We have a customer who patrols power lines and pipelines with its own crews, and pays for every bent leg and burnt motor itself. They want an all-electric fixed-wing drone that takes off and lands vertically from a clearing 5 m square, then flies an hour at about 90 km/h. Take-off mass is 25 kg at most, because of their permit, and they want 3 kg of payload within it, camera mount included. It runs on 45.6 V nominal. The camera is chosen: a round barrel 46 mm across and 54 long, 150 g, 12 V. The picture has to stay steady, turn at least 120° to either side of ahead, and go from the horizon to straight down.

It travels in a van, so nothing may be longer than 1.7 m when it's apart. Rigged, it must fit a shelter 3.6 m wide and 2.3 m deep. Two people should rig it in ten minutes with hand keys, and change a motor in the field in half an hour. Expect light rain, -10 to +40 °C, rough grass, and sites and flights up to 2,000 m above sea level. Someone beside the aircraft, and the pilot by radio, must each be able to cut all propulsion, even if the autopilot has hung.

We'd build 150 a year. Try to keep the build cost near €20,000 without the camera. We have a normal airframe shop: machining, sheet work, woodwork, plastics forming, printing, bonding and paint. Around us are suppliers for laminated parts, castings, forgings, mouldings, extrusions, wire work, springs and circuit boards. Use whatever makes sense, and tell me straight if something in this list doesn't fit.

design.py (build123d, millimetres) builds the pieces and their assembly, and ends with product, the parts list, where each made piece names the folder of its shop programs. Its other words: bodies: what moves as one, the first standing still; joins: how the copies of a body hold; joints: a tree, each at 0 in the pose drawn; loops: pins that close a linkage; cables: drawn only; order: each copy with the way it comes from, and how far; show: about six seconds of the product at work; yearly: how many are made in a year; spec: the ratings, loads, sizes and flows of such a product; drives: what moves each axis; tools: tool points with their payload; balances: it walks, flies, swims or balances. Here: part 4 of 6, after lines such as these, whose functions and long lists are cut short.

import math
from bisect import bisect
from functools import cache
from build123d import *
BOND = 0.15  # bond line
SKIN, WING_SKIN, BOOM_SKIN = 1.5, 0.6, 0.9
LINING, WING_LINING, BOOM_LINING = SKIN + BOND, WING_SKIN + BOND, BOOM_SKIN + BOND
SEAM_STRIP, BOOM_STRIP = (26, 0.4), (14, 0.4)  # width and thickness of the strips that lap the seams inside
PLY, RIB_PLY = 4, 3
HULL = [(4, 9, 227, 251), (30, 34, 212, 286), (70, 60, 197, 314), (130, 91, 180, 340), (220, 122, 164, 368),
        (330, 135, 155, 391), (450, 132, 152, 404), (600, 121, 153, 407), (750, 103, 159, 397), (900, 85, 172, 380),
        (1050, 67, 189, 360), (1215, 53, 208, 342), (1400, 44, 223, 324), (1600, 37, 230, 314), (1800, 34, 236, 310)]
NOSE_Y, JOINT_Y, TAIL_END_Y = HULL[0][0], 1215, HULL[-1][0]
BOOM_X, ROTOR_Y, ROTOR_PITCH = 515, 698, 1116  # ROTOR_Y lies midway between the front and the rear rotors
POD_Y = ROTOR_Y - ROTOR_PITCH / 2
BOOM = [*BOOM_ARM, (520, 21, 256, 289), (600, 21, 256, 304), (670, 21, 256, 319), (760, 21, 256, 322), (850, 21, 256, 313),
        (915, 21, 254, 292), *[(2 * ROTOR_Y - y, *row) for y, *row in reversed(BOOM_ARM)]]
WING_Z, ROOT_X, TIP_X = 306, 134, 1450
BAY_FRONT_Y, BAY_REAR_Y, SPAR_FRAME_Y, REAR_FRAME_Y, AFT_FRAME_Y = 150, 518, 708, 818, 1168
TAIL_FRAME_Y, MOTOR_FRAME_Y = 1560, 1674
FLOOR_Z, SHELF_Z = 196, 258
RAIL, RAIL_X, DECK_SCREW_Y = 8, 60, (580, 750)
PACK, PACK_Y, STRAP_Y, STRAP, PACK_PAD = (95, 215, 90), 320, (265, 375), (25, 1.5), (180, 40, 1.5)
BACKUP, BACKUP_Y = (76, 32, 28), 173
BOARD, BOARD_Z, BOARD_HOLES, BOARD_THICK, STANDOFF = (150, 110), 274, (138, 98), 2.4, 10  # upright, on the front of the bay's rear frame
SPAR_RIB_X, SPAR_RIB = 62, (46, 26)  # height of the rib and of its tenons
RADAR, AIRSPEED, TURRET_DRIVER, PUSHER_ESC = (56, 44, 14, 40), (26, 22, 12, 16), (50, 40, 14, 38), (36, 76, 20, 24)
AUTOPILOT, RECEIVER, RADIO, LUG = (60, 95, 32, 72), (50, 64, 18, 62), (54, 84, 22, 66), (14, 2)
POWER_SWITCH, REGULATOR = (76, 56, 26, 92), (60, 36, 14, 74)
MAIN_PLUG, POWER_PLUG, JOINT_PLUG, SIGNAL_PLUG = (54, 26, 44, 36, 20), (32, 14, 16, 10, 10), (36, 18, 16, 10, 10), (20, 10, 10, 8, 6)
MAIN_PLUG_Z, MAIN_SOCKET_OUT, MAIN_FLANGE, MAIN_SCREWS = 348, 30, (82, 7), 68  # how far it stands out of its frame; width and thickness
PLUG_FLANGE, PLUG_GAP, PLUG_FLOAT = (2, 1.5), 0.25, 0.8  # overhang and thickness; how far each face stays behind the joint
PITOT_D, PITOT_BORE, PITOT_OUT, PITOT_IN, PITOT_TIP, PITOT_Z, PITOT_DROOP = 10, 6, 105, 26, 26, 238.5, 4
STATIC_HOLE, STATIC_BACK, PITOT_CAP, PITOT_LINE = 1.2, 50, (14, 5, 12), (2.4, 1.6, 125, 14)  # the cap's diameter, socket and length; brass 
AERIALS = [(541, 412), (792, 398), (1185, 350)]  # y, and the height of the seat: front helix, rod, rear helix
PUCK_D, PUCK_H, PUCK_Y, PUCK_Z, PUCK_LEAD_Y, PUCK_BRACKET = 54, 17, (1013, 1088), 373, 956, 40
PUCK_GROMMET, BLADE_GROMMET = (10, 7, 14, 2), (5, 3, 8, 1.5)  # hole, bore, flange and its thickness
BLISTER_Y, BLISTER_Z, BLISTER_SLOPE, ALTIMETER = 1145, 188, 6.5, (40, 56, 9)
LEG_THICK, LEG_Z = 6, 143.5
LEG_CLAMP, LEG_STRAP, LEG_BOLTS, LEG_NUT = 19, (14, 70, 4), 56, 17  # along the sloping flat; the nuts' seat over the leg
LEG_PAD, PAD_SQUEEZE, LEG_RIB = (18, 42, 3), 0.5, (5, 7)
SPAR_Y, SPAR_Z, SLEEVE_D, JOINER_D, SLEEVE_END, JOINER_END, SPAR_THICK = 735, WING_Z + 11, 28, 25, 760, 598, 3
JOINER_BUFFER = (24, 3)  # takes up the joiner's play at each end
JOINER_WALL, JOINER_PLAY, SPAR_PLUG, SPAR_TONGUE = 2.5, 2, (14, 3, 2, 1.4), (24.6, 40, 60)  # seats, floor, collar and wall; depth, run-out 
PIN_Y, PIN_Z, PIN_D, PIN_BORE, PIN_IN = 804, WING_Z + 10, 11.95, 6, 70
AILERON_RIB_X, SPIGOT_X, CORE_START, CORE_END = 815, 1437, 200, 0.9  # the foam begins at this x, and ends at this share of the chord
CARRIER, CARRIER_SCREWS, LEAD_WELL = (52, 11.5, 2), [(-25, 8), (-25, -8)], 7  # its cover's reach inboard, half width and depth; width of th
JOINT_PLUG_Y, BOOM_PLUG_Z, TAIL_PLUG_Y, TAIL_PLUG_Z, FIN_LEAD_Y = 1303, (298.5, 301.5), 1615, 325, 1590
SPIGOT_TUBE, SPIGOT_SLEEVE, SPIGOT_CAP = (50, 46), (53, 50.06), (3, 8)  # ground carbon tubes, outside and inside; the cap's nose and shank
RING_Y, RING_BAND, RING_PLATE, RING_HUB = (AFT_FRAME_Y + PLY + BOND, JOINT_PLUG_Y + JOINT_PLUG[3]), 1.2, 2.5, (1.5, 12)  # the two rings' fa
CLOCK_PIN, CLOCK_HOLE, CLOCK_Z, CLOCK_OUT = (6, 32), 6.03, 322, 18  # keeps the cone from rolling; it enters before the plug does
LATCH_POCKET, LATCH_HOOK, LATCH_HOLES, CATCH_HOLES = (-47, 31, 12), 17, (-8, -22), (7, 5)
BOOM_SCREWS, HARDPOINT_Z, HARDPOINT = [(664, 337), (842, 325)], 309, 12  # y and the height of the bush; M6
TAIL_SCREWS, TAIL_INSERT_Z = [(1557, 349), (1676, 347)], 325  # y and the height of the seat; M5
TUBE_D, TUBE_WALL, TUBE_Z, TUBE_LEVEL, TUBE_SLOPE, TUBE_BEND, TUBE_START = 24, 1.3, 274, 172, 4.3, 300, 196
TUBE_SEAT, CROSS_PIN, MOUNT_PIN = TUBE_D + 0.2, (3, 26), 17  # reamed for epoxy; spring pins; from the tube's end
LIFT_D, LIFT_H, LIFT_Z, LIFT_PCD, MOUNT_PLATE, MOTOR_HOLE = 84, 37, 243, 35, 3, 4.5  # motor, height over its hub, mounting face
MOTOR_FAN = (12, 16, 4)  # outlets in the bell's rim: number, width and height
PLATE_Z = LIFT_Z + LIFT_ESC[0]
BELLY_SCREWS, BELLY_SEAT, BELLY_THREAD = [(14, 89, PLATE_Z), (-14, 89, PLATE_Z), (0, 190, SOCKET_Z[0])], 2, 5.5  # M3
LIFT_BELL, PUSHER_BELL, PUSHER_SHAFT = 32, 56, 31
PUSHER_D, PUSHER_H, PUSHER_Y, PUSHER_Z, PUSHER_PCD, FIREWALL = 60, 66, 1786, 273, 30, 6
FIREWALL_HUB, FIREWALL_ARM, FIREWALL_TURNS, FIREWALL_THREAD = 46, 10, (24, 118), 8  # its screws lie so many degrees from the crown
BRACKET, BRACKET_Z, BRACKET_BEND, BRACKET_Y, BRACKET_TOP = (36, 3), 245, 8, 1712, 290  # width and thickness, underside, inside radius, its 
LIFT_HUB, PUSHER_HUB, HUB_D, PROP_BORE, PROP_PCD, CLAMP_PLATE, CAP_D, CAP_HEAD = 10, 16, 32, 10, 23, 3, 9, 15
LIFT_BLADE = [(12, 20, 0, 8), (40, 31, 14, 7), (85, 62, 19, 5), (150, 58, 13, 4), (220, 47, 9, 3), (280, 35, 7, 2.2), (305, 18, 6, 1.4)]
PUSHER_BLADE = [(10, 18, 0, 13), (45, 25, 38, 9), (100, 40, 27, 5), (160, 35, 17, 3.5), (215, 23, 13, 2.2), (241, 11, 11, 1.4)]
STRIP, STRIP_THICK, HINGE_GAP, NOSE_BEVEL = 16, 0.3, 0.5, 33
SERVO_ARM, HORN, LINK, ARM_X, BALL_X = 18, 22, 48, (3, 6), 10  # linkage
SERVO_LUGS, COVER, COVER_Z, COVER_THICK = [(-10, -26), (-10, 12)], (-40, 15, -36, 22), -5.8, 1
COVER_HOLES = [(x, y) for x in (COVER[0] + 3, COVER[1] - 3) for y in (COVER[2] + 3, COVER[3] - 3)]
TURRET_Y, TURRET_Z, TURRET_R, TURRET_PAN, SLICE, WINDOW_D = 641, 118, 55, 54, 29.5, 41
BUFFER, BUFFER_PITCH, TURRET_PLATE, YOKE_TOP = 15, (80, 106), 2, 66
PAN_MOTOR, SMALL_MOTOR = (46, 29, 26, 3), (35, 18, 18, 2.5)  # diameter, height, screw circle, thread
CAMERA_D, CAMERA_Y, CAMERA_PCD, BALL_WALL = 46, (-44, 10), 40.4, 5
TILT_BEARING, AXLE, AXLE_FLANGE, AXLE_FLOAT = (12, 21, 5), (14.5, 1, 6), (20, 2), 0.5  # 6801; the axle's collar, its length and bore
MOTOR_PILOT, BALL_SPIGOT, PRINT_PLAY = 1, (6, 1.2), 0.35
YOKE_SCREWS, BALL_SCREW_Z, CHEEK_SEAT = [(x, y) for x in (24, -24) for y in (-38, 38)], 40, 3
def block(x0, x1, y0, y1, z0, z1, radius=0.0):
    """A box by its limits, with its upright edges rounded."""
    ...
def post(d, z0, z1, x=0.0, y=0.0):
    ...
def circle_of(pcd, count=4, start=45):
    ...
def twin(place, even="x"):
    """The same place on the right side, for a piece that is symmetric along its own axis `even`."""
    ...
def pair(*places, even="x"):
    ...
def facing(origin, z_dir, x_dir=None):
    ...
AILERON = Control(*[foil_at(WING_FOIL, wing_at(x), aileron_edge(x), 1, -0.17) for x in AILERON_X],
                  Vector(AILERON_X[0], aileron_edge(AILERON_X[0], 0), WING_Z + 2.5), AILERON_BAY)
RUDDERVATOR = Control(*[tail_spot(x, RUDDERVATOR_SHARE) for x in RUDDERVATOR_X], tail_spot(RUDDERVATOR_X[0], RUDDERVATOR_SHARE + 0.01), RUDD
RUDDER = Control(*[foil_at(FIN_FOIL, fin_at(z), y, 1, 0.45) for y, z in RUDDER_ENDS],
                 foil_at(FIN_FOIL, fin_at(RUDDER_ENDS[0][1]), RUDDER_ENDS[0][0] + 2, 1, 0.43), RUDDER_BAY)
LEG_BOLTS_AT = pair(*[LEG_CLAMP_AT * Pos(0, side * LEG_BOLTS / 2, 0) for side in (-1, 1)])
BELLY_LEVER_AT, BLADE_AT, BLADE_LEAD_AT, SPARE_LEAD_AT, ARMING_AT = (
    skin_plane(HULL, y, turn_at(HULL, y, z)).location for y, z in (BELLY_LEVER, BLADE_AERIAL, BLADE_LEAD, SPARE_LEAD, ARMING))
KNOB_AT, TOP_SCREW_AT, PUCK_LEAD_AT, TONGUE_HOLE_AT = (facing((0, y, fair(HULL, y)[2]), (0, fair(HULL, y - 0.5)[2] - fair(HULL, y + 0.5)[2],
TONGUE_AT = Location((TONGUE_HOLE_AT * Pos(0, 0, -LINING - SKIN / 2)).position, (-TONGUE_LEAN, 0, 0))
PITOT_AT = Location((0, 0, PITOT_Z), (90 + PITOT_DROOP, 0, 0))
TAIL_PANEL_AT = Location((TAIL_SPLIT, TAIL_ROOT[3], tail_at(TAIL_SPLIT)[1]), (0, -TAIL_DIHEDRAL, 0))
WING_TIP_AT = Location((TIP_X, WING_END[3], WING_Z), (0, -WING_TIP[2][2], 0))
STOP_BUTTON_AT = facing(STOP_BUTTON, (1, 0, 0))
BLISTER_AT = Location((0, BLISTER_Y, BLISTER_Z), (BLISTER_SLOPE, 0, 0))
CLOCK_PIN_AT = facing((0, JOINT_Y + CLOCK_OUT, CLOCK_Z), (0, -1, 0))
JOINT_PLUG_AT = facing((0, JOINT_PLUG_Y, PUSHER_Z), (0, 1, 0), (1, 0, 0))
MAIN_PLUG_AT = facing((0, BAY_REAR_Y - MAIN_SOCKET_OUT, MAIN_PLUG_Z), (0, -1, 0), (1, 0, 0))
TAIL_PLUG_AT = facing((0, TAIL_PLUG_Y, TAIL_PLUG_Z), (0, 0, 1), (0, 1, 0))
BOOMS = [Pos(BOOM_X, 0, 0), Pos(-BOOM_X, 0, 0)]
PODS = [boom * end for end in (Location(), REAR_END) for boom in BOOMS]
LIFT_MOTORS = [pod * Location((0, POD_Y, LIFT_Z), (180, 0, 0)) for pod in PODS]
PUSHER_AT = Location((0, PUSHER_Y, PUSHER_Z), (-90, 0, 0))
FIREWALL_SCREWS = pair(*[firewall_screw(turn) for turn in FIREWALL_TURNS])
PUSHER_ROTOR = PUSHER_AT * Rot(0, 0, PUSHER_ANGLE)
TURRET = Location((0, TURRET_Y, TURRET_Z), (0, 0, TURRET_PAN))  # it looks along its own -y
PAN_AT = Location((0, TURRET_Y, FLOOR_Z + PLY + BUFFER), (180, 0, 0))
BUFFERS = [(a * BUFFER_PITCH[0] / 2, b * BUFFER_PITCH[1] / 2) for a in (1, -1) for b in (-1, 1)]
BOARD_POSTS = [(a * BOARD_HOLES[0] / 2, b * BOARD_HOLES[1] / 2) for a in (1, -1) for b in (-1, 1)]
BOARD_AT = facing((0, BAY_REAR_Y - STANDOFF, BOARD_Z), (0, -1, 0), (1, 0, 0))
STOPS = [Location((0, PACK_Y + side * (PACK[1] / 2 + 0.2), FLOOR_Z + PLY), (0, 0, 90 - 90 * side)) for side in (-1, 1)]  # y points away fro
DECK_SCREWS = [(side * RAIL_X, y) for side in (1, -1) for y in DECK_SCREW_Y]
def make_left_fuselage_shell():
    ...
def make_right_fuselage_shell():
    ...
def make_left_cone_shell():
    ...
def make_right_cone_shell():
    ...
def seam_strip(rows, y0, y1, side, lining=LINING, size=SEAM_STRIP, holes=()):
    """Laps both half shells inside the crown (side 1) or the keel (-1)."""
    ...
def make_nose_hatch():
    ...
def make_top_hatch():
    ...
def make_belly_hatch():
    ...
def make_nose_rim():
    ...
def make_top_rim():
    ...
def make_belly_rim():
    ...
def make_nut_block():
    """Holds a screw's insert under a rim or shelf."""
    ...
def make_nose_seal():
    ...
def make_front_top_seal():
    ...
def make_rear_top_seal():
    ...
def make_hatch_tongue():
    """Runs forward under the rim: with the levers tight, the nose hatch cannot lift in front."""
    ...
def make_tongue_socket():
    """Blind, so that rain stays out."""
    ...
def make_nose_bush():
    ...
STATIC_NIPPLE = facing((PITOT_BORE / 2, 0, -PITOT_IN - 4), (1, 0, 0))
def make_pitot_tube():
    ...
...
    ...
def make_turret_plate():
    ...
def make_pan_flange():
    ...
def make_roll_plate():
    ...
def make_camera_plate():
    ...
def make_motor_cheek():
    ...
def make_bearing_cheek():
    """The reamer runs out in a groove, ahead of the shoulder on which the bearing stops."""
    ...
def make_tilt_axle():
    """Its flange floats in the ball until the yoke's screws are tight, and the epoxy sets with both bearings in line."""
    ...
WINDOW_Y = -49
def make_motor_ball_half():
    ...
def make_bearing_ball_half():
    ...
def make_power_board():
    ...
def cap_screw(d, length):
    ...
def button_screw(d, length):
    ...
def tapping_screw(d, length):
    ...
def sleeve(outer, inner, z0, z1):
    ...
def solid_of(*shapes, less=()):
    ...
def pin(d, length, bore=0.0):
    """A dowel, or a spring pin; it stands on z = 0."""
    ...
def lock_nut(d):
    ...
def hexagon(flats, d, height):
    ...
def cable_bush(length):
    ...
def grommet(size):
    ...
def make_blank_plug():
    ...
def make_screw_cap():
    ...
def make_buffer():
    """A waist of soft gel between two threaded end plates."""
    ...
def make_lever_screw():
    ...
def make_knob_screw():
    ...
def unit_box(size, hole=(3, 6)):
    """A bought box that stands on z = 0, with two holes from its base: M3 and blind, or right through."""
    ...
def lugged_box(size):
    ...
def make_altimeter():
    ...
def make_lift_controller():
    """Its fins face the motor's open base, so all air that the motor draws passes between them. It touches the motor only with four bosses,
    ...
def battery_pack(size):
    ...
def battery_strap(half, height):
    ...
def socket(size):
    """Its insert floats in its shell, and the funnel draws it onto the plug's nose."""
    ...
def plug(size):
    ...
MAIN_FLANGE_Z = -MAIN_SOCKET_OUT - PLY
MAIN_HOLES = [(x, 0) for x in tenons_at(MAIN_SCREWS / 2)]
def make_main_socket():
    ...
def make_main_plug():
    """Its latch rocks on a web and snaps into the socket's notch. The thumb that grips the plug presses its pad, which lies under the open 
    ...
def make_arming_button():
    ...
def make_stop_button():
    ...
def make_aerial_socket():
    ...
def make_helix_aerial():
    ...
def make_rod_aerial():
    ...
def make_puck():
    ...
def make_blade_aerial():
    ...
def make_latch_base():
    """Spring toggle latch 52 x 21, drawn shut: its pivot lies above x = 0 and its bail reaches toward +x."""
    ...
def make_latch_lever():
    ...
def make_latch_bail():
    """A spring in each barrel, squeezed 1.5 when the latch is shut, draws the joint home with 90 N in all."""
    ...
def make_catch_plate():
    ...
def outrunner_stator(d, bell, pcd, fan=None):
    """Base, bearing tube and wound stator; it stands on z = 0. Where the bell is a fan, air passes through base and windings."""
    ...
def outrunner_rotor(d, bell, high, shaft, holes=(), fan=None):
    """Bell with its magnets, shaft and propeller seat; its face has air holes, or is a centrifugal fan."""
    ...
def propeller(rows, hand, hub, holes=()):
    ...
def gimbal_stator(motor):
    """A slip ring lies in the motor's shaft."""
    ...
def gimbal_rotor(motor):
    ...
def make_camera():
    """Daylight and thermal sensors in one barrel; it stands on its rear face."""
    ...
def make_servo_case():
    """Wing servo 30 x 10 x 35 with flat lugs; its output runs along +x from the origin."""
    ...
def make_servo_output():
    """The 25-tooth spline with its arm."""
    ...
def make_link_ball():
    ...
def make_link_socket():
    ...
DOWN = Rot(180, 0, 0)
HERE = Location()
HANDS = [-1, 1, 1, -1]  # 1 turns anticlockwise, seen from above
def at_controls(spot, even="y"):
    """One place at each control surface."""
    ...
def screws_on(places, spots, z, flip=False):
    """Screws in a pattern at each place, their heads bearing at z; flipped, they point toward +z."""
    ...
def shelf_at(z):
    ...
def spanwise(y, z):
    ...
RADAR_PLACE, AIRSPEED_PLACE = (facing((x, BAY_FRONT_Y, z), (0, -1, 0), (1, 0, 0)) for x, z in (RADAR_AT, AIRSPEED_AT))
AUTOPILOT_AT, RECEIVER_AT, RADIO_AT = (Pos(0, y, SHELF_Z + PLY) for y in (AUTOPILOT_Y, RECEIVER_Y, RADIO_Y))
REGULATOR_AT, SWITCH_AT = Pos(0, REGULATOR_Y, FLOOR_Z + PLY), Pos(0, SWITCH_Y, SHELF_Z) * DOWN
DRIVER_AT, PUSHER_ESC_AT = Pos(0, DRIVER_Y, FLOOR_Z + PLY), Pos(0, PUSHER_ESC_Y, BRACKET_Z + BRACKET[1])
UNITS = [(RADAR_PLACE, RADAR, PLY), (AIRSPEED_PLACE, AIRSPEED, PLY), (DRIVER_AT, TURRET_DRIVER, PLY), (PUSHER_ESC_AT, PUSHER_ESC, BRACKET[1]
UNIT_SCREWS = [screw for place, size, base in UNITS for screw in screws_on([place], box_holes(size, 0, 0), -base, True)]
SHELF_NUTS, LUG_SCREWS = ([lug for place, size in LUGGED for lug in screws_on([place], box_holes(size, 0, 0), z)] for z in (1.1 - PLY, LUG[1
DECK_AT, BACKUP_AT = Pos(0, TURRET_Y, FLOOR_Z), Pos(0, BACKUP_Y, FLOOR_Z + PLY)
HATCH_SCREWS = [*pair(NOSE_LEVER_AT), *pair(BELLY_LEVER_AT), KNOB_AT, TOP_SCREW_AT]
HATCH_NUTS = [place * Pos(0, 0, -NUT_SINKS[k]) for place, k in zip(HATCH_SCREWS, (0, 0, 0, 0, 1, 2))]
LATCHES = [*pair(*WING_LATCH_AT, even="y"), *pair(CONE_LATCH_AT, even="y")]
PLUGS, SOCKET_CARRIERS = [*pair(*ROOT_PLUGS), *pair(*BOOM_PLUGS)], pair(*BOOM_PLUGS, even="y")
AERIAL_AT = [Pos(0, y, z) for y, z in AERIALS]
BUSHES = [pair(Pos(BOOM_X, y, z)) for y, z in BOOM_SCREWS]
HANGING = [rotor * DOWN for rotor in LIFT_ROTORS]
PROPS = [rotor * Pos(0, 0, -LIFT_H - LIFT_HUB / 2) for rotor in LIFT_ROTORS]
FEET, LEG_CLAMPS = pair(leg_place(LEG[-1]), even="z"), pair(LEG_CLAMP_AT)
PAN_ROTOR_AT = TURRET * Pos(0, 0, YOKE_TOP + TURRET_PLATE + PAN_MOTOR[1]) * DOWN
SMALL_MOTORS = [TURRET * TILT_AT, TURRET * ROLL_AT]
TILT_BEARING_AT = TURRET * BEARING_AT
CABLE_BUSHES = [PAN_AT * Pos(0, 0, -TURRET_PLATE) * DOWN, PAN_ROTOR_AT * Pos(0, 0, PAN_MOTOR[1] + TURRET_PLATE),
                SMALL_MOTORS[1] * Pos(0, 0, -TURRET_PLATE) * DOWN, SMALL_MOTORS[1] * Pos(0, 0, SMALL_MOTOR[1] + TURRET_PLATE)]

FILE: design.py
SERVOS, HINGES, LINKS = at_controls(lambda c: c.servo), at_controls(lambda c: c.hinge * Pos(0, 0, STRIP_THICK / 2), "x"), at_controls(lambda c: c.link, "x")
ARM_BALLS, HORN_BALLS = at_controls(lambda c: c.arm_ball), at_controls(lambda c: c.horn_ball)
LINK_NUTS = [ball * facing((ARM_X[0] - BALL_X, 0, 0), (-1, 0, 0)) for ball in (*ARM_BALLS, *HORN_BALLS)]

if __name__ == "__main__":
    foot, nut_block, insert_m4, insert_m5, lever_screw = make_foot(), make_nut_block(), sleeve(5, 4, -6, 0), sleeve(6, 5, -8, 0), make_lever_screw()
    m2_5x6, m2_5x8, m3x6, m3x8, m3x10, m4x6, m4x8, m4x10, m5x35 = (button_screw(*size) for size in ((2.5, 6), (2.5, 8), (3, 6), (3, 8), (3, 10), (4, 6), (4, 8), (4, 10), (5, 35)))
    m3x20, m4x14, m4x20, m5x30, m6x30, m6x40 = (cap_screw(*size) for size in ((3, 20), (4, 14), (4, 20), (5, 30), (6, 30), (6, 40)))
    small_tapper, long_tapper = tapping_screw(2.2, 6.5), tapping_screw(2.9, 9.5)
    deck_rail, battery_pad = make_deck_rail(), solid_of(block(-PACK_PAD[0] / 2, PACK_PAD[0] / 2, -PACK_PAD[1] / 2, PACK_PAD[1] / 2, 0, PACK_PAD[2]))
    battery, strap, standoff, buffer = battery_pack(PACK), battery_strap(PACK[0], PACK_PAD[2] + PACK[2]), hexagon(5.5, 3, STANDOFF), make_buffer()
    puck, helix, aerial_socket, battery_stop, spar_rib = make_puck(), make_helix_aerial(), make_aerial_socket(), make_battery_stop(), make_spar_rib()
    leg_strap, leg_nut, leg_pad = make_leg_strap(), lock_nut(5), solid_of(block(-LEG_PAD[0] / 2, LEG_PAD[0] / 2, -LEG_PAD[1] / 2, LEG_PAD[1] / 2, 0, LEG_PAD[2]))
    front_strip, rear_strip, keel_strip = (seam_strip(BOOM, *run, BOOM_LINING, BOOM_STRIP) for run in ((70, 570, 1), (898, 2 * ROTOR_Y - 70, 1), (240, 2 * ROTOR_Y - 240, -1)))
    power_socket, power_plug, socket_carrier, cross_pin = socket(POWER_PLUG), plug(POWER_PLUG), make_socket_carrier(), pin(*CROSS_PIN, 1.8)
    latch_base, latch_lever, latch_bail, catch_plate = make_latch_base(), make_latch_lever(), make_latch_bail(), make_catch_plate()
    spar_tube, rear_pin = sleeve(SLEEVE_D, JOINER_D + 0.1, ROOT_X + 0.1, SLEEVE_END), chamfered_tube(PIN_D, PIN_BORE, ROOT_X - PIN_IN, BOOM_X + 12)
    aileron_rib, outer_spar, spar_plug, rear_web = make_aileron_rib(), make_outer_spar(), make_spar_plug(), make_rear_web()
    front_bush, rear_bush, aileron, aileron_horn = make_front_boom_bush(), make_rear_boom_bush(), make_aileron(), make_aileron_horn()
    aileron_hinge, ruddervator_hinge, servo_cover = make_aileron_hinge(), make_ruddervator_hinge(), make_servo_cover()
    servo_case, servo_output, link_ball, link_socket, pushrod = make_servo_case(), make_servo_output(), make_link_ball(), make_link_socket(), solid_of(post(2, -30, 0))
    left_boom_shell, right_boom_shell, boom_tube, hardpoint = make_left_boom_shell(), make_right_boom_shell(), make_boom_tube(), make_boom_hardpoint()
    boom_saddle, motor_plate, pod_belly, pod_tip = make_boom_saddle(), make_motor_plate(), make_pod_belly(), make_pod_tip()
    clamp_plate, screw_cap = make_clamp_plate(), make_screw_cap()
    lift_esc, lift_stator = make_lift_controller(), outrunner_stator(LIFT_D, LIFT_BELL, LIFT_PCD, MOTOR_FAN)
    lift_rotor = outrunner_rotor(LIFT_D, LIFT_BELL, LIFT_H, LIFT_HUB - 1, circle_of(PROP_PCD), MOTOR_FAN)
    lift_props = {hand: propeller(LIFT_BLADE, hand, LIFT_HUB, circle_of(PROP_PCD)) for hand in (1, -1)}
    small_stator, small_rotor, link_nut = gimbal_stator(SMALL_MOTOR), gimbal_rotor(SMALL_MOTOR), lock_nut(2)
    plate_bush, joiner_buffer, stop_button = cable_bush(TURRET_PLATE), solid_of(post(JOINER_BUFFER[0], 0, JOINER_BUFFER[1])), make_stop_button()

    assembly = Compound(children=[
        HERE * make_left_fuselage_shell(),  # Left fuselage shell-1
        HERE * make_right_fuselage_shell(),  # Right fuselage shell-1
        HERE * seam_strip(HULL, BAY_REAR_Y, 848, 1, holes=[y for y, _ in AERIALS[:2]]),  # Crown strip-1
        HERE * seam_strip(HULL, 40, BAY_REAR_Y + PLY, -1),  # Front keel strip-1
        HERE * seam_strip(HULL, 794, AFT_FRAME_Y + PLY, -1, holes=[BLISTER_Y]),  # Rear keel strip-1
        HERE * make_nose_hatch(),  # Nose hatch-1
        HERE * make_top_hatch(),  # Top hatch-1
        HERE * make_belly_hatch(),  # Belly hatch-1
        HERE * make_nose_rim(),  # Nose rim-1
        HERE * make_top_rim(),  # Top rim-1
        HERE * make_belly_rim(),  # Belly rim-1
        HERE * make_nose_seal(),  # Nose seal-1
        HERE * make_front_top_seal(),  # Front top seal-1
        HERE * make_rear_top_seal(),  # Rear top seal-1
        TONGUE_AT * make_hatch_tongue(),  # Hatch tongue-1

        TONGUE_AT * make_tongue_socket(),  # Tongue socket-1
        *[place * nut_block for place in (*HATCH_NUTS, *SHELF_NUTS)],  # Nut block
        *[place * insert_m4 for place in HATCH_NUTS],  # Hatch insert
        *[place * lever_screw for place in HATCH_SCREWS[:4]],  # Lever screw
        KNOB_AT * make_knob_screw(),  # Knob screw-1
        TOP_SCREW_AT * m4x10,  # Hatch screw-1
        HERE * make_nose_bush(),  # Nose bush-1
        PITOT_AT * make_pitot_tube(),  # Pitot tube-1
        PITOT_AT * Pos(0, 0, PITOT_OUT - PITOT_TIP) * make_pitot_tip(),  # Pitot tip-1
        PITOT_AT * make_pitot_cap(),  # Pitot cap-1
        PITOT_AT * Pos(0, 0, PITOT_OUT - PITOT_TIP) * sleeve(*PITOT_LINE[:2], -PITOT_LINE[2], 0),  # Pitot line-1
        PITOT_AT * STATIC_NIPPLE * sleeve(*PITOT_LINE[:2], 0, PITOT_LINE[3]),  # Static nipple-1
        frame_at(BAY_FRONT_Y) * make_bay_front_frame(),  # Bay front frame-1
        frame_at(BAY_REAR_Y) * make_bay_rear_frame(),  # Bay rear frame-1
        frame_at(SPAR_FRAME_Y) * make_spar_frame(),  # Spar frame-1
        frame_at(REAR_FRAME_Y) * make_rear_spar_frame(),  # Rear spar frame-1
        *[Plane.YZ.offset(side * SPAR_RIB_X).location * spar_rib for side in (1, -1)],  # Spar rib
        frame_at(AFT_FRAME_Y) * make_aft_frame(),  # Aft frame-1
        shelf_at(FLOOR_Z) * make_battery_floor(),  # Battery floor-1
        *[Pos(side * RAIL_X, 0, RAIL_Z) * deck_rail for side in (1, -1)],  # Deck rail
        shelf_at(SHELF_Z) * make_power_shelf(),  # Power shelf-1
        shelf_at(SHELF_Z) * make_avionics_shelf(),  # Avionics shelf-1
        HERE * make_front_joint_ring(),  # Front joint ring-1
        JOINT_PLUG_AT * sleeve(*SPIGOT_TUBE, RING_Y[0] + 1 + BOND - JOINT_PLUG_Y, -SPIGOT_CAP[0] - BOND),  # Tail spigot-1
        JOINT_PLUG_AT * make_spigot_cap(),  # Spigot cap-1
        CLOCK_PIN_AT * pin(*CLOCK_PIN),  # Clocking pin-1
        HERE * make_left_root_fairing(),  # Left root fairing-1
        HERE * make_right_root_fairing(),  # Right root fairing-1
        spanwise(SPAR_Y, SPAR_Z) * sleeve(SLEEVE_D, JOINER_D + 0.1, 0.5 - ROOT_X, ROOT_X - 0.5),  # Joiner sleeve-1
        spanwise(PIN_Y, PIN_Z) * make_pin_sleeve(),  # Pin sleeve-1
        spanwise(SPAR_Y, SPAR_Z) * chamfered_tube(JOINER_D, JOINER_D - 2 * JOINER_WALL, -JOINER_END, JOINER_END),  # Wing joiner-1
        HERE * make_leg_beam(),  # Leg beam-1
        HERE * make_belly_plate(),  # Belly plate-1
        HERE * make_leg_bow(),  # Leg bow-1
        *[place * foot for place in FEET],  # Foot
        *[place * leg_pad for place in LEG_CLAMPS],  # Leg pad
        *[place * Pos(0, 0, -LEG_THICK - LEG_STRAP[2] / 2) * leg_strap for place in LEG_CLAMPS],  # Leg strap
        *[place * Pos(0, 0, LEG_NUT) * leg_nut for place in LEG_BOLTS_AT],  # Leg nut
        *[place * Pos(0, 0, -LEG_THICK - LEG_STRAP[2]) * DOWN * m5x35 for place in LEG_BOLTS_AT],  # Leg screw

        *[Pos(0, y, FLOOR_Z + PLY) * battery_pad for y in STRAP_Y],  # Battery pad
        *[Pos(side * PACK[0] / 2, PACK_Y, FLOOR_Z + PLY + PACK_PAD[2]) * battery for side in (1, -1)],  # Battery
        *[Pos(0, y, FLOOR_Z + PLY) * strap for y in STRAP_Y],  # Battery strap
        *[place * battery_stop for place in STOPS],  # Battery stop
        BACKUP_AT * battery_pack(BACKUP),  # Backup battery-1
        BACKUP_AT * battery_strap(BACKUP[0] / 2, BACKUP[2]),  # Backup strap-1
        MAIN_PLUG_AT * make_main_socket(),  # Main socket-1
        MAIN_PLUG_AT * make_main_plug(),  # Main plug-1
        *[place * m4x10 for place in screws_on([MAIN_PLUG_AT], MAIN_HOLES, -MAIN_SOCKET_OUT)],  # Socket screw
        BOARD_AT * make_power_board(),  # Power board-1
        *[place * standoff for place in screws_on([BOARD_AT], BOARD_POSTS, -STANDOFF)],  # Standoff
        *[place * m3x8 for place in screws_on([BOARD_AT], BOARD_POSTS, -STANDOFF - PLY, True)],  # Standoff screw
        *[place * m3x6 for place in screws_on([BOARD_AT], BOARD_POSTS, BOARD_THICK)],  # Board screw
        SWITCH_AT * lugged_box(POWER_SWITCH),  # Power switch-1
        REGULATOR_AT * lugged_box(REGULATOR),  # Servo regulator-1
        RADAR_PLACE * unit_box(RADAR),  # Obstacle radar-1
        AIRSPEED_PLACE * unit_box(AIRSPEED),  # Airspeed sensor-1
        DRIVER_AT * unit_box(TURRET_DRIVER),  # Turret driver-1
        *[place * m3x8 for place in UNIT_SCREWS],  # Unit screw
        AUTOPILOT_AT * lugged_box(AUTOPILOT),  # Autopilot-1
        RECEIVER_AT * lugged_box(RECEIVER),  # Satellite receiver-1
        RADIO_AT * lugged_box(RADIO),  # Radio-1
        *[place * insert_m4 for place in SHELF_NUTS],  # Shelf insert
        *[place * m4x10 for place in LUG_SCREWS],  # Lug screw
        *[place * power_socket for place in PLUGS],  # Power socket
        *[place * power_plug for place in PLUGS],  # Power plug
        *[place * socket_carrier for place in SOCKET_CARRIERS],  # Socket carrier
        *[place * long_tapper for place in screws_on(SOCKET_CARRIERS, CARRIER_SCREWS, -PLUG_GAP)],  # Carrier screw
        JOINT_PLUG_AT * socket(JOINT_PLUG),  # Joint socket-1
        JOINT_PLUG_AT * plug(JOINT_PLUG),  # Joint plug-1
        TAIL_PLUG_AT * socket(SIGNAL_PLUG),  # Tail socket-1
        TAIL_PLUG_AT * plug(SIGNAL_PLUG),  # Tail plug-1
        twin(ARMING_AT) * make_arming_button(),  # Arming button-1
        twin(ARMING_AT) * Pos(0, 0, -SKIN - 0.2) * DOWN * hexagon(14, 12, 2.5),  # Button nut-1
        HERE * make_front_aerial_seat(),  # Front aerial seat-1
        HERE * make_rod_aerial_seat(),  # Rod aerial seat-1
        HERE * make_rear_aerial_seat(),  # Rear aerial seat-1
        *[place * aerial_socket for place in AERIAL_AT],  # Aerial socket
        *[place * helix for place in AERIAL_AT[::2]],  # Helix aerial
        AERIAL_AT[1] * make_rod_aerial(),  # Rod aerial-1
        HERE * make_blade_aerial(),  # Blade aerial-1
        BLADE_LEAD_AT * grommet(BLADE_GROMMET),  # Blade grommet-1
        PUCK_LEAD_AT * grommet(PUCK_GROMMET),  # Puck grommet-1
        SPARE_LEAD_AT * make_blank_plug(),  # Blank plug-1
        HERE * make_puck_bracket(),  # Puck bracket-1
        HERE * make_lead_tape(),  # Lead tape-1
        *[Pos(0, y, PUCK_Z) * puck for y in PUCK_Y],  # Compass puck
        BLISTER_AT * make_altimeter_seat(),  # Altimeter seat-1
        BLISTER_AT * make_altimeter(),  # Altimeter-1

        HERE * make_left_upper_skin(),  # Left upper skin-1
        HERE * make_left_lower_skin(),  # Left lower skin-1
        HERE * make_right_upper_skin(),  # Right upper skin-1
        HERE * make_right_lower_skin(),  # Right lower skin-1
        HERE * make_left_root_rib(),  # Left root rib-1
        HERE * make_right_root_rib(),  # Right root rib-1
        HERE * make_left_boom_rib(),  # Left boom rib-1
        HERE * make_right_boom_rib(),  # Right boom rib-1
        WING_TIP_AT * make_left_wing_tip(),  # Left wing tip-1
        twin(WING_TIP_AT) * make_right_wing_tip(),  # Right wing tip-1
        *[place * stop_button for place in pair(STOP_BUTTON_AT)],  # Stop button
        HERE * make_left_inner_core(),  # Left inner core-1
        HERE * make_right_inner_core(),  # Right inner core-1
        HERE * make_left_nose_core(),  # Left nose core-1
        HERE * make_right_nose_core(),  # Right nose core-1
        HERE * make_left_rear_core(),  # Left rear core-1
        HERE * make_right_rear_core(),  # Right rear core-1
        HERE * make_left_torque_sleeve(),  # Left torque sleeve-1
        HERE * make_right_torque_sleeve(),  # Right torque sleeve-1
        HERE * make_left_nose_tape(),  # Left nose tape-1
        HERE * make_right_nose_tape(),  # Right nose tape-1
        *[place * aileron_rib for place in pair(Plane.YZ.offset(AILERON_RIB_X).location, even="z")],  # Aileron rib
        *[place * spar_tube for place in pair(spanwise(SPAR_Y, SPAR_Z))],  # Spar tube
        *[place * rear_pin for place in pair(spanwise(PIN_Y, PIN_Z))],  # Rear pin
        *[place * spar_plug for place in pair(facing((SLEEVE_END, SPAR_Y, SPAR_Z), (1, 0, 0), (0, 0, 1)))],  # Spar plug
        *[place * joiner_buffer for place in pair(facing((JOINER_END + JOINER_PLAY, SPAR_Y, SPAR_Z), (-1, 0, 0)))],  # Joiner buffer
        *[place * outer_spar for place in pair(frame_at(SPAR_Y, 0), even="z")],  # Outer spar
        *[place * rear_web for place in pair(WEB_AT, even="z")],  # Rear web
        *[place * front_bush for place in BUSHES[0]],  # Front boom bush
        *[place * rear_bush for place in BUSHES[1]],  # Rear boom bush
        *[place * m6x40 for place in BUSHES[0]],  # Front boom screw
        *[place * m6x30 for place in BUSHES[1]],  # Rear boom screw
        *[place * latch_base for place in LATCHES],  # Latch base
        *[place * latch_lever for place in LATCHES],  # Latch lever
        *[place * latch_bail for place in LATCHES],  # Latch bail
        *[place * Pos(LATCH_HOOK, 0, 0) * catch_plate for place in LATCHES],  # Catch plate
        *[place * long_tapper for place in screws_on(LATCHES, [(x, 0) for x in LATCH_HOLES], 1)],  # Latch screw
        *[place * long_tapper for place in screws_on(LATCHES, [(LATCH_HOOK + CATCH_HOLES[0], side * CATCH_HOLES[1]) for side in (-1, 1)], 1)],  # Catch screw

        *[place * aileron for place in pair(AILERON.hinge)],  # Aileron
        *[place * aileron_horn for place in pair(AILERON.hinge * Pos(AILERON.along + sum(ARM_X) / 2, 0, 0))],  # Aileron horn
        *[place * aileron_hinge for place in HINGES[:2]],  # Aileron hinge
        AILERON.servo * make_left_servo_frame(),  # Left servo frame-1
        twin(AILERON.servo) * make_right_servo_frame(),  # Right servo frame-1
        RUDDERVATOR.hinge * make_left_ruddervator(),  # Left ruddervator-1
        twin(RUDDERVATOR.hinge) * make_right_ruddervator(),  # Right ruddervator-1
        *[place * ruddervator_hinge for place in HINGES[2:4]],  # Ruddervator hinge
        RUDDER.hinge * make_rudder(),  # Rudder-1
        HINGES[4] * make_rudder_hinge(),  # Rudder hinge-1
        *[place * servo_case for place in at_controls(lambda c: c.servo, "z")],  # Servo case
        *[place * servo_output for place in SERVOS],  # Servo output
        *[place * servo_cover for place in at_controls(lambda c: c.servo * Pos(0, 0, COVER_Z - COVER_THICK / 2), "z")],  # Servo cover
        *[place * small_tapper for x, y in SERVO_LUGS for place in at_controls(lambda c: c.servo * Pos(x, y, -0.75) * DOWN)],  # Servo screw
        *[place * small_tapper for x, y in COVER_HOLES for place in at_controls(lambda c: c.servo * Pos(x, y, COVER_Z - COVER_THICK) * DOWN)],  # Cover screw
        *[place * link_ball for place in (*ARM_BALLS, *HORN_BALLS)],  # Link ball
        *[place * link_nut for place in LINK_NUTS],  # Link nut
        *[link * end * link_socket for end in (HERE, Location((0, LINK, 0), (0, 0, 180))) for link in LINKS],  # Link socket
        *[link * Location((0, (LINK - 30) / 2, 0), (90, 0, 0)) * pushrod for link in LINKS],  # Pushrod

        *[boom * left_boom_shell for boom in BOOMS],  # Left boom shell
        *[boom * right_boom_shell for boom in BOOMS],  # Right boom shell
        *[boom * front_strip for boom in BOOMS],  # Front boom strip
        *[boom * rear_strip for boom in BOOMS],  # Rear boom strip
        *[boom * keel_strip for boom in BOOMS],  # Boom keel strip
        *[boom * boom_tube for boom in BOOMS],  # Boom tube
        *[boom * boom_saddle for boom in BOOMS],  # Boom saddle
        *[place * hardpoint for y, _ in BOOM_SCREWS for place in pair(Pos(BOOM_X, 0, TUBE_Z) * frame_at(y, 0), even="z")],  # Boom hardpoint
        *[boom * place * Pos(0, 0, -CROSS_PIN[1] / 2) * cross_pin for boom in BOOMS for place in CROSS_PINS],  # Cross pin
        *[pod * motor_plate for pod in PODS],  # Motor plate
        *[pod * pod_belly for pod in PODS],  # Pod belly
        *[pod * Pos(x, y, z - BELLY_SEAT) * DOWN * m3x6 for pod in PODS for x, y, z in BELLY_SCREWS],  # Belly screw
        *[pod * pod_tip for pod in PODS],  # Pod tip
        *[pod * Pos(0, POD_Y, LIFT_Z) * lift_esc for pod in PODS],  # Lift controller
        *[place * lift_stator for place in LIFT_MOTORS],  # Lift stator
        *[place * lift_rotor for place in HANGING],  # Lift rotor
        *[place * m4x20 for place in screws_on(PODS, CAP_SPOTS, PLATE_Z + MOUNT_PLATE)],  # Lift motor screw
        *[pod * Pos(x, y, crown_at(x, y)) * screw_cap for pod in PODS for x, y in CAP_SPOTS],  # Screw cap
        *[place * lift_props[hand] for place, hand in zip(PROPS, HANDS) if hand < 0],  # Clockwise propeller
        *[place * lift_props[hand] for place, hand in zip(PROPS, HANDS) if hand > 0],  # Anticlockwise propeller
        *[place * Pos(0, 0, LIFT_H + LIFT_HUB + CLAMP_PLATE / 2) * clamp_plate for place in HANGING],  # Clamp plate
        *[place * m3x20 for place in screws_on(HANGING, circle_of(PROP_PCD), LIFT_H + LIFT_HUB + CLAMP_PLATE)],  # Propeller screw

        HERE * make_left_cone_shell(),  # Left cone shell-1
        HERE * make_right_cone_shell(),  # Right cone shell-1
        HERE * seam_strip(HULL, RING_Y[1] + 2, TAIL_FRAME_Y - 2, 1),  # Cone crown strip-1
        HERE * seam_strip(HULL, RING_Y[1] + 2, TAIL_FRAME_Y - 2, -1),  # Cone keel strip-1
        HERE * make_rear_joint_ring(),  # Rear joint ring-1
        JOINT_PLUG_AT * sleeve(*SPIGOT_SLEEVE, JOINT_Y + 0.3 - JOINT_PLUG_Y, -BOND),  # Spigot sleeve-1
        frame_at(TAIL_FRAME_Y) * make_tail_frame(),  # Tail frame-1
        frame_at(MOTOR_FRAME_Y) * make_motor_frame(),  # Motor frame-1
        HERE * make_motor_ring(),  # Motor ring-1
        FIREWALL_AT * make_firewall(),  # Firewall-1
        *[place * Pos(0, 0, 0.1) * m3x10 for place in FIREWALL_SCREWS],  # Firewall screw
        HERE * make_controller_bracket(),  # Controller bracket-1
        PUSHER_ESC_AT * unit_box(PUSHER_ESC),  # Pusher controller-1
        PUSHER_AT * outrunner_stator(PUSHER_D, PUSHER_BELL, PUSHER_PCD),  # Pusher stator-1
        PUSHER_ROTOR * outrunner_rotor(PUSHER_D, PUSHER_BELL, PUSHER_H, PUSHER_SHAFT),  # Pusher rotor-1
        *[place * m4x14 for place in screws_on([PUSHER_AT], circle_of(PUSHER_PCD), -FIREWALL - BRACKET[1], True)],  # Pusher screw
        PUSHER_ROTOR * Pos(0, 0, PUSHER_H + PUSHER_HUB / 2) * DOWN * propeller(PUSHER_BLADE, 1, PUSHER_HUB),  # Pusher propeller-1
        PUSHER_ROTOR * Pos(0, 0, PUSHER_H + PUSHER_HUB) * sleeve(20, 10.5, 0, 2),  # Propeller washer-1
        PUSHER_ROTOR * Pos(0, 0, PUSHER_H + PUSHER_HUB + 2) * lock_nut(PROP_BORE),  # Propeller nut-1
        HERE * make_tail_saddle(),  # Tail saddle-1
        HERE * make_tail_centre(),  # Tail centre-1
        TAIL_PANEL_AT * make_left_tail_panel(),  # Left tail panel-1
        twin(TAIL_PANEL_AT) * make_right_tail_panel(),  # Right tail panel-1
        HERE * make_left_tail_tip(),  # Left tail tip-1
        HERE * make_right_tail_tip(),  # Right tail tip-1

        *[Pos(0, y, TAIL_INSERT_Z) * insert_m5 for y, _ in TAIL_SCREWS],  # Tail insert
        *[Pos(0, y, z) * m5x30 for y, z in TAIL_SCREWS],  # Tail screw
        HERE * make_fin(),  # Fin-1
        HERE * make_fin_shoe(),  # Fin shoe-1

        shelf_at(FLOOR_Z) * make_turret_deck(),  # Turret deck-1
        *[place * m4x10 for place in screws_on([HERE], DECK_SCREWS, FLOOR_Z, True)],  # Deck screw
        *[place * buffer for place in screws_on([DECK_AT], BUFFERS, PLY)],  # Buffer
        *[place * m4x8 for place in screws_on([DECK_AT], BUFFERS, 0, True)],  # Lower buffer screw
        *[place * m4x6 for place in screws_on([DECK_AT], BUFFERS, PLY + BUFFER + TURRET_PLATE)],  # Upper buffer screw
        DECK_AT * Pos(0, 0, PLY + BUFFER + TURRET_PLATE / 2) * make_turret_plate(),  # Turret plate-1
        PAN_AT * gimbal_stator(PAN_MOTOR),  # Pan stator-1
        PAN_ROTOR_AT * gimbal_rotor(PAN_MOTOR),  # Pan rotor-1
        *[place * m3x6 for place in screws_on([PAN_AT], circle_of(PAN_MOTOR[2]), -TURRET_PLATE, True)],  # Pan stator screw
        *[place * m3x6 for place in screws_on([PAN_ROTOR_AT], circle_of(PAN_MOTOR[2]), PAN_MOTOR[1] + TURRET_PLATE)],  # Pan rotor screw
        TURRET * Pos(0, 0, YOKE_TOP + TURRET_PLATE / 2) * make_pan_flange(),  # Pan flange-1
        *[place * long_tapper for place in screws_on([TURRET], YOKE_SCREWS, YOKE_TOP + TURRET_PLATE)],  # Yoke screw
        TURRET * make_motor_cheek(),  # Motor cheek-1
        TURRET * make_bearing_cheek(),  # Bearing cheek-1
        TILT_BEARING_AT * make_tilt_axle(),  # Tilt axle-1
        TILT_BEARING_AT * sleeve(TILT_BEARING[1], 14.96, 0, TILT_BEARING[2]),  # Tilt bearing outer-1
        TILT_BEARING_AT * sleeve(14.9, TILT_BEARING[0], 0, TILT_BEARING[2]),  # Tilt bearing inner-1
        *[place * small_stator for place in SMALL_MOTORS],  # Turret stator
        *[place * small_rotor for place in SMALL_MOTORS],  # Turret rotor
        *[place * m2_5x8 for place in screws_on(SMALL_MOTORS[:1], circle_of(SMALL_MOTOR[2]), -CHEEK_SEAT, True)],  # Tilt stator screw
        *[place * m2_5x8 for place in screws_on(SMALL_MOTORS[:1], circle_of(SMALL_MOTOR[2]), SMALL_MOTOR[1] + CHEEK_SEAT)],  # Tilt rotor screw
        TURRET * make_motor_ball_half(),  # Motor ball half-1
        TURRET * make_bearing_ball_half(),  # Bearing ball half-1
        *[TURRET * facing((BALL_SPIGOT[1] - CHEEK_SEAT, 0, side * BALL_SCREW_Z), (-1, 0, 0)) * long_tapper for side in (-1, 1)],  # Ball screw
        TURRET * facing((0, WINDOW_Y, 0), (0, -1, 0)) * solid_of(post(WINDOW_D, 0, 2)),  # Window-1
        SMALL_MOTORS[1] * Pos(0, 0, -TURRET_PLATE / 2) * make_roll_plate(),  # Roll plate-1
        SMALL_MOTORS[1] * Pos(0, 0, SMALL_MOTOR[1] + TURRET_PLATE / 2) * make_camera_plate(),  # Camera plate-1
        SMALL_MOTORS[1] * Pos(0, 0, SMALL_MOTOR[1] + TURRET_PLATE) * make_camera(),  # Camera-1
        *[place * m2_5x6 for place in screws_on(SMALL_MOTORS[1:], circle_of(SMALL_MOTOR[2]), -TURRET_PLATE, True)],  # Roll stator screw
        *[place * m2_5x6 for place in screws_on(SMALL_MOTORS[1:], circle_of(SMALL_MOTOR[2]), SMALL_MOTOR[1] + TURRET_PLATE)],  # Roll rotor screw
        *[place * m2_5x6 for place in screws_on(SMALL_MOTORS[1:], circle_of(CAMERA_PCD), SMALL_MOTOR[1], True)],  # Camera screw
        *[place * plate_bush for place in CABLE_BUSHES],  # Cable bush
    ])


# ================================================================ product
WHITE, STEEL, BLACK, DARK = "#e9edf2 paint", "stainless steel", "black plastic", "#24262b paint"
UP, UNDER, AFT, FORE, PORT, STARBOARD = (0, 0, 1), (0, 0, -1), (0, 1, 0), (0, -1, 0), (1, 0, 0), (-1, 0, 0)


def made(material, finish, *names, **more):
    return {name: {"folder": name.lower().replace(" ", "_"), "material": material, "finish": finish, **more} for name in names}


def handed(*names):
    return [f"{side} {name}" for name in names for side in ("Left", "Right")]


def standard(size, *names, finish=STEEL):
    return {name: {"bought": size, "finish": finish} for name in names}


def unit(title, finish, material, grams, threads=(), **more):
    return {"bought": title, "finish": finish, "material": material, "grams": grams, **({"threads": list(threads)} if threads else {}), **more}


def thread(d, a, b, male=False, pitch=None):
    return {"male": male, "d": d, "pitch": pitch or {2: 0.4, 2.5: 0.45, 3: 0.5, 4: 0.7, 6: 1, 10: 1.5}[d], "from": list(a), "to": list(b)}


def tapped(d, spots, z0, z1):
    return [thread(d, (x, y, z0), (x, y, z1)) for x, y, *_ in spots]


def boxed(title, size, grams, finish=DARK):
    return unit(title, finish, "aluminium", grams, tapped(3, box_holes(size, 0, 0), 0, 6))


def laid_in(name, what, grams, finish="#dfe3d0 plastic", material="glass fibre"):
    return {name: unit(f"{what}, cut for the {name.lower()}", finish, material, grams, flexible=True)}


def gimbal_motor(name, title, motor, grams):
    _, high, pcd, d = motor
    return {f"{name} stator": unit(title, DARK, "aluminium", grams[0], tapped(d, circle_of(pcd), 0, 6)),
            f"{name} rotor": unit(title, DARK, "aluminium", grams[1], tapped(d, circle_of(pcd), high, high - 6))}


def copies(name, first, last=None, step=1):
    return [f"{name}-{k}" for k in range(first, (last or first) + 1, step)]


def nth(name, k, count):
    """The k-th set, from 0, of so many copies."""
    return copies(name, k * count + 1, (k + 1) * count)


def numbers(vector):
    return [round(v, 4) for v in vector]


def spot(place, x=0.0, y=0.0, z=0.0):
    return numbers((place * Pos(x, y, z)).position)


def way(place, x=0.0, y=0.0, z=0.0):
    return numbers((place * Pos(x, y, z)).position - place.position)


def bond(one, *others):
    return [[one, other, "glue"] for other in others]


def put(names, source=None, travel=30):
    return {"put": [names] if isinstance(names, str) else list(names), **({"from": list(source), "travel": travel} if source else {})}


def put_each(names, places, travel=25):
    """Each copy comes down its own z."""
    return [put(name, way(place, z=1), travel) for name, place in zip(names, places)]


def built(group, steps, source, travel=40):
    """A group that is built aside, and then put in."""
    return [{"group": group, "steps": steps}, put("@" + group, source, travel)]


def by_way_of(names, *moves):
    """The moves are those that take it out."""
    return {**put(names), "path": [list(move) for move in moves]}


def fit_unit(k, name, *moves):
    place = UNITS[k][0]
    return [by_way_of(name, *moves) if moves else put(name, way(place, z=1)), put(nth("Unit screw", k, 2), way(place, z=-1), 12)]


def cable(d, finish, *points, body="frame"):
    """A cable through points; a point may start with the name of the body that carries it."""
    bodies = [p[0] if isinstance(p[0], str) else body for p in points]
    at = [Vector(*p[-3:]) for p in points]
    legs = [(b - a).normalized() for a, b in zip(at, at[1:])]
    lengths = [(b - a).length for a, b in zip(at, at[1:])]
    turns = [legs[0], *[(a / p + b / q).normalized() for a, b, p, q in zip(legs, legs[1:], lengths, lengths[1:])], legs[-1]]
    return {"d": d, "finish": finish, "through": [[b, numbers(p), numbers(t)] for b, p, t in zip(bodies, at, turns)]}


def on_side(side, points):
    return [(side * x, y, z) for x, y, z in points]


def on_both_sides(d, finish, *points):
    return [cable(d, finish, *on_side(side, points)) for side in (1, -1)]


LIFT_MOTOR = "brushless outrunner motor 84 x 37, 170 rpm/V, 12S, 3 kW, IP45, open base and centrifugal fan"
PUSHER_MOTOR = "brushless outrunner motor 60 x 56, 200 rpm/V, 12S, 2.5 kW, IP45, M10 shaft"
SERVO = "wing servo 30 x 10 x 35, 7.4 V, 1 N m, metal gears, magnetic sensor"
LATCH = "spring toggle latch 50 x 18 with safety catch, 90 N, stainless"
SMA = (6.35, 0.706)  # 1/4-36
PIECES = {
    **made("ASA", WHITE, *handed("fuselage shell", "cone shell", "upper skin", "lower skin", "boom shell"), "Nose hatch", "Top hatch", "Belly hatch"),
    **made("PC", WHITE, "Servo cover"),
    **made("ASA", "#d5d7d8 plastic", "Nose rim", "Top rim", "Belly rim"),
    **made("ASA", "#e9edf2 plastic", "Pod belly"),
    **made("ASA", WHITE, *handed("tail panel")),
    **made("PA12", WHITE, "Nose bush", "Front aerial seat", "Rod aerial seat", "Rear aerial seat", "Altimeter seat", "Puck bracket", "Belly plate", "Foot",
           *handed("root fairing", "wing tip", "tail tip", "ruddervator"), "Aileron horn", "Tail centre", "Tail saddle", "Fin", "Rudder", "Fin shoe",
           "Boom saddle", "Socket carrier", "Pod tip", "Motor cheek", "Bearing cheek", "Motor ball half", "Bearing ball half"),
    **made("PA12", "#d5d7d8 plastic", "Nut block", "Hatch tongue", "Tongue socket", "Pitot cap", "Leg beam", *handed("root rib", "boom rib", "servo frame"), "Spar plug",
           "Battery stop", "Motor ring", "Front joint ring", "Rear joint ring", "Spigot cap"),
    **made("foam", "#c9ccd0 plastic", *handed("inner core", "nose core", "rear core")),
    **made("plywood", "plywood", "Bay front frame", "Bay rear frame", "Spar frame", "Rear spar frame", "Aft frame", "Tail frame", "Motor frame",
           "Battery floor", "Turret deck", "Power shelf", "Avionics shelf", "Spar rib", "Aileron rib", "Rear web"),
    **made("cedar", WHITE, "Aileron"),
    **made("fabric", "white fabric", "Aileron hinge", "Ruddervator hinge", "Rudder hinge", flexible=True),
    **made("aluminium 6061-T6", WHITE, "Pitot tube"), **made("aluminium 7075-T6", WHITE, "Leg bow"),
    **made("aluminium 6061-T6", "aluminium", "Pitot tip", "Tilt axle", "Front boom bush", "Rear boom bush", "Controller bracket",
           "Clamp plate", "Turret plate", "Pan flange", "Roll plate", "Camera plate", "Leg strap"),
    **made("aluminium 6061-T6", "aluminium", "Motor plate", threads=[thread(3, (x, y, z), (x, y, min(z + BELLY_THREAD, PLATE_Z + MOUNT_PLATE))) for x, y, z in BELLY_SCREWS]),
    **made("aluminium 6061-T6", "aluminium", "Deck rail", threads=tapped(4, [(0, y) for y in DECK_SCREW_Y], -RAIL / 2, RAIL / 2)),
    **made("aluminium 6061-T6", "aluminium", "Firewall", threads=[thread(3, spot(hole, z=-FIREWALL_INSET), spot(hole, z=-FIREWALL_INSET - FIREWALL_THREAD)) for hole in FIREWALL_HOLES]),
    **made("aluminium 7075-T6", "aluminium", "Outer spar", "Boom tube", "Pin sleeve"),
    **made("aluminium 7075-T6", "aluminium", "Boom hardpoint", threads=[thread(6, (0, HARDPOINT_Z - TUBE_Z, 0), (0, TUBE_D / 2 + 1, 0))]),
    **made("FR4", "green", "Power board"),
    **standard("INSERT M4x6", "Hatch insert", "Shelf insert", finish="brass"), **standard("INSERT M5x8", "Tail insert", finish="brass"),
    **standard("ISO7380 M2.5x6", "Roll stator screw", "Roll rotor screw", "Camera screw"), **standard("ISO7380 M2.5x8", "Tilt stator screw", "Tilt rotor screw"),
    **standard("ISO7380 M3x6", "Board screw", "Pan stator screw", "Pan rotor screw", "Belly screw"), **standard("ISO7380 M3x8", "Standoff screw", "Unit screw"),
    **standard("ISO7380 M3x10", "Firewall screw", finish=WHITE), **standard("ISO7040 M5", "Leg nut"), **standard("ISO4762 M4x14", "Pusher screw"),
    **standard("ISO7380 M4x6", "Upper buffer screw"), **standard("ISO7380 M4x8", "Lower buffer screw"),
    **standard("ISO7380 M4x10", "Hatch screw", "Lug screw", "Deck screw", "Socket screw"), **standard("ISO7380 M5x35", "Leg screw"), **standard("ISO4762 M3x20", "Propeller screw"),
    **standard("ISO4762 M4x20", "Lift motor screw"), **standard("ISO4762 M5x30", "Tail screw"), **standard("ISO4762 M6x30", "Rear boom screw"),
    **standard("ISO4762 M6x40", "Front boom screw"), **standard("ISO7089 M10", "Propeller washer"), **standard("ISO7040 M10", "Propeller nut"),
    **standard("TAPPING 2.2x6.5", "Servo screw", "Cover screw"), **standard("TAPPING 2.9x9.5", "Latch screw", "Catch screw", "Yoke screw", "Ball screw", "Carrier screw"),
    **standard("ISO8752 3x26", "Cross pin"), **standard("ISO8734 6x32", "Clocking pin"),
    **standard("ROD M2x30", "Pushrod"), **standard("ISO10511 M2", "Link nut"),
    **standard("BEARING 6801", "Tilt bearing outer", "Tilt bearing inner"),
    "Joiner sleeve": unit("carbon tube 28 x 25.1, 267 long", BLACK, "carbon fibre", 50),
    "Spar tube": unit("carbon tube 28 x 25.1, 626 long", BLACK, "carbon fibre", 117),
    "Wing joiner": unit("carbon tube 25 x 20, 1196 long, ground and chamfered", BLACK, "carbon fibre", 328),
    "Rear pin": unit("carbon tube 11.95 x 6, 463 long, ground and chamfered", BLACK, "carbon fibre", 60),
    "Tail spigot": unit("carbon tube 50 x 46, 127 long, ground", BLACK, "carbon fibre", 59),
    "Spigot sleeve": unit("carbon tube 53 x 50.06, 88 long, wrapped on a ground mandrel", BLACK, "carbon fibre", 32),
    **{name: piece for side in ("Left", "Right") for name, piece in (
        laid_in(f"{side} torque sleeve", "braided carbon sleeve 0.3, 45 degrees, with epoxy", 106, BLACK, "carbon fibre")
        | laid_in(f"{side} nose tape", "glass tape 30 x 0.3 with epoxy", 14)).items()},
    **{name: piece for strip, length in (("Crown", 330), ("Front keel", 490), ("Rear keel", 380), ("Cone crown", 245), ("Cone keel", 245))
       for name, piece in laid_in(f"{strip} strip", "glass-epoxy strip 26 x 0.4", round(0.019 * length)).items()},
    **{name: piece for strip, length in (("Front boom", 500), ("Rear boom", 430), ("Boom keel", 920))
       for name, piece in laid_in(f"{strip} strip", "glass-epoxy strip 14 x 0.4", round(0.01 * length)).items()},
    "Joiner buffer": unit("self-adhesive sponge rubber disc 24 x 3", "black rubber", "foam", 0.3),
    "Leg pad": unit("self-adhesive rubber pad 42 x 18 x 3, 80 Shore A", "black rubber", "rubber", 3),
    "Lever screw": unit("lever screw M4 x 10", "blackened steel", "steel", 3, [thread(4, (0, 0, 0), (0, 0, -10), True)]),
    "Knob screw": unit("knob screw 22, M4 x 10", BLACK, "PA6", 5, [thread(4, (0, 0, 0), (0, 0, -10), True)]),
    "Cable bush": unit("flanged nylon bush 10 x 8.4 x 2", BLACK, "PA6", 0.1),
    "Lead tape": unit("self-adhesive cloth tape, 0.3 thick", "black fabric", "fabric", 1, flexible=True),
    "Puck grommet": unit("rubber grommet for a 10 mm hole, 10 x 7, 1.5 mm panel", "black rubber", "rubber", 0.7, flexible=True),
    "Blade grommet": unit("rubber grommet for a 5 mm hole, 5 x 3, 1.5 mm panel", "black rubber", "rubber", 0.2, flexible=True),
    "Blank plug": unit("barbed silicone plug for a hole of 5, head 8", "#d3d7dc rubber", "silicone", 0.1),
    "Screw cap": unit("barbed silicone plug for a hole of 9, head 15", "#d3d7dc rubber", "silicone", 0.3),
    **{name: unit(f"self-adhesive EPDM lip seal 7 x 3.2, {length} long", "grey rubber", "rubber", round(0.016 * length))
       for name, length in (("Nose seal", 1150), ("Front top seal", 360), ("Rear top seal", 640))},
    "Battery pad": unit("self-adhesive non-slip rubber pad 180 x 40 x 1.5", "black rubber", "rubber", 12),
    "Pitot line": unit("brass tube 2.4 x 1.6, 125 long", "brass", "brass", 2.7), "Static nipple": unit("brass tube 2.4 x 1.6, 14 long", "brass", "brass", 0.3),
    "Standoff": unit("hexagon standoff M3 x 10", "aluminium", "aluminium", 0.6, [thread(3, (0, 0, 0), (0, 0, STANDOFF))]),
    "Buffer": unit("silicone gel isolator 15 x 15, 2 N/mm, M4 both ends", "black rubber", "silicone", 5, [thread(4, (0, 0, 0), (0, 0, 4.5)), thread(4, (0, 0, BUFFER), (0, 0, BUFFER - 4.5))]),
    "Latch base": unit(LATCH, STEEL, "stainless steel", 5), "Latch lever": unit(LATCH, STEEL, "stainless steel", 6), "Latch bail": unit(LATCH, STEEL, "stainless steel", 4),
    "Catch plate": unit("catch plate 18, stainless", STEEL, "stainless steel", 2),
    "Battery": unit("lithium battery 6S 22.8 V 32 Ah, 10 C and 15 C for 30 s, with protection board and thermistor", "#3b4a63 plastic", "lithium", 3500),
    "Battery strap": unit("hook-and-loop strap 25 x 700", "black fabric", "fabric", 18, flexible=True),
    "Backup battery": unit("lithium battery 6S 22.2 V 0.85 Ah, 20 C, with protection board, thermistor and XT30 plug", "#3b4a63 plastic", "lithium", 140),
    "Backup strap": unit("hook-and-loop strap 25 x 300", "black fabric", "fabric", 7, flexible=True),
    "Power switch": unit("solid-state anti-spark contactor 100 V, 250 A and 400 A for 60 s, with enable loop over two sockets in series, current sensor, pre-charge output and a 10 A fused tap ahead of it", DARK, "aluminium", 190),
    "Servo regulator": unit("servo regulator 18 to 100 V in, 7.4 V 12 A and 25 A peak out", DARK, "aluminium", 60),
    "Autopilot": unit("triple-redundant autopilot 5 V 5 W with second supply input, damped", DARK, "aluminium", 190),
    "Satellite receiver": unit("two-aerial RTK receiver 5 V 2 W", DARK, "aluminium", 70),
    "Radio": unit("video and data link 12 V 12 W, 50 km, with Ethernet and a cut relay", DARK, "aluminium", 130),
    "Obstacle radar": boxed("millimetre-wave radar 77 GHz 12 V 2.5 W", RADAR, 55),
    "Airspeed sensor": boxed("differential pressure sensor 5 V, CAN", AIRSPEED, 12),
    "Turret driver": boxed("three-axis gimbal driver, 18 to 100 V in, 12 V 2 A for motors and camera, with Ethernet", TURRET_DRIVER, 45),
    "Lift controller": unit("round speed controller 84 x 11, 12S 80 A, potted, with radial fins under it", DARK, "aluminium", 110),
    "Pusher controller": boxed("speed controller 12S 120 A, potted", PUSHER_ESC, 130),
    "Altimeter": unit("radar altimeter 24 GHz 12 V 1.5 W", "#d3d7dc plastic", "ABS", 35),
    "Arming button": unit("sealed latching stop and arming button 12 with lamp, 60 V 1 A", STEEL, "stainless steel", 8, [thread(12, (0, 0, 0), (0, 0, -12), True, 0.75)]),
    "Stop button": unit("sealed latching stop button 12, red, 60 V 1 A, flanged, with plain barrel", "#b3261e plastic", "PA6", 6),
    "Button nut": unit("panel nut M12 x 0.75, 14 across flats", STEEL, "stainless steel", 1, [thread(12, (0, 0, 0), (0, 0, 2.5), pitch=0.75)]),
    "Main socket": unit("panel socket, 2 poles 250 A and 400 A for 60 s, anti-spark, and 2 pins 10 A", BLACK, "PA6", 70, tapped(4, MAIN_HOLES, MAIN_FLANGE_Z, MAIN_FLANGE_Z - MAIN_FLANGE[1])),
    "Main plug": unit("plug with thumb latch, 2 poles 250 A and 400 A for 60 s, anti-spark, and 2 bridged pins 10 A", BLACK, "PA6", 70),
    "Power socket": unit("floating panel socket, 2 poles 80 A and 8 pins 5 A, straight or side entry", BLACK, "PA6", 12),
    "Power plug": unit("panel plug, 2 poles 80 A and 8 pins 5 A, straight or side entry", BLACK, "PA6", 12),
    "Joint socket": unit("floating panel socket, 2 poles 80 A and 12 pins 5 A", BLACK, "PA6", 16),
    "Joint plug": unit("panel plug, 2 poles 80 A and 12 pins 5 A", BLACK, "PA6", 16),
    "Tail socket": unit("floating panel socket, 6 pins 5 A", BLACK, "PA6", 3), "Tail plug": unit("panel plug, 6 pins 5 A", BLACK, "PA6", 3),
    "Aerial socket": unit("flanged SMA socket, for potting", "brass", "brass", 4, [thread(SMA[0], (0, 0, 0), (0, 0, 8), True, SMA[1])]),
    "Helix aerial": unit("helix satellite aerial 27.5 x 59, SMA", BLACK, "ABS", 20, [thread(SMA[0], (0, 0, 0), (0, 0, 8.5), pitch=SMA[1])]),
    "Rod aerial": unit("rod aerial 1.4 GHz 140, SMA", BLACK, "TPE", 18, [thread(SMA[0], (0, 0, 0), (0, 0, 8.5), pitch=SMA[1])]),
    "Blade aerial": unit("self-adhesive blade aerial 2.4 GHz", BLACK, "TPE", 6),
    "Compass puck": unit("satellite receiver with compass 54 x 17, 5 V, self-adhesive", "#20232c plastic", "ABS", 33),
    "Lift stator": unit(LIFT_MOTOR, DARK, "aluminium", 300, tapped(4, circle_of(LIFT_PCD), 0, 7)),
    "Lift rotor": unit(LIFT_MOTOR, DARK, "aluminium", 200, tapped(3, circle_of(PROP_PCD), LIFT_H, LIFT_H - 9)),
    "Clockwise propeller": unit("carbon propeller 24 x 7.2, clockwise", "#3d454f plastic", "carbon fibre", 75),
    "Anticlockwise propeller": unit("carbon propeller 24 x 7.2, anticlockwise", "#3d454f plastic", "carbon fibre", 75),
    "Pusher stator": unit(PUSHER_MOTOR, DARK, "aluminium", 330, tapped(4, circle_of(PUSHER_PCD), 0, 7)),
    "Pusher rotor": unit(PUSHER_MOTOR, DARK, "aluminium", 230, [thread(10, (0, 0, PUSHER_H + PUSHER_HUB - 1), (0, 0, PUSHER_H + PUSHER_SHAFT), True)]),
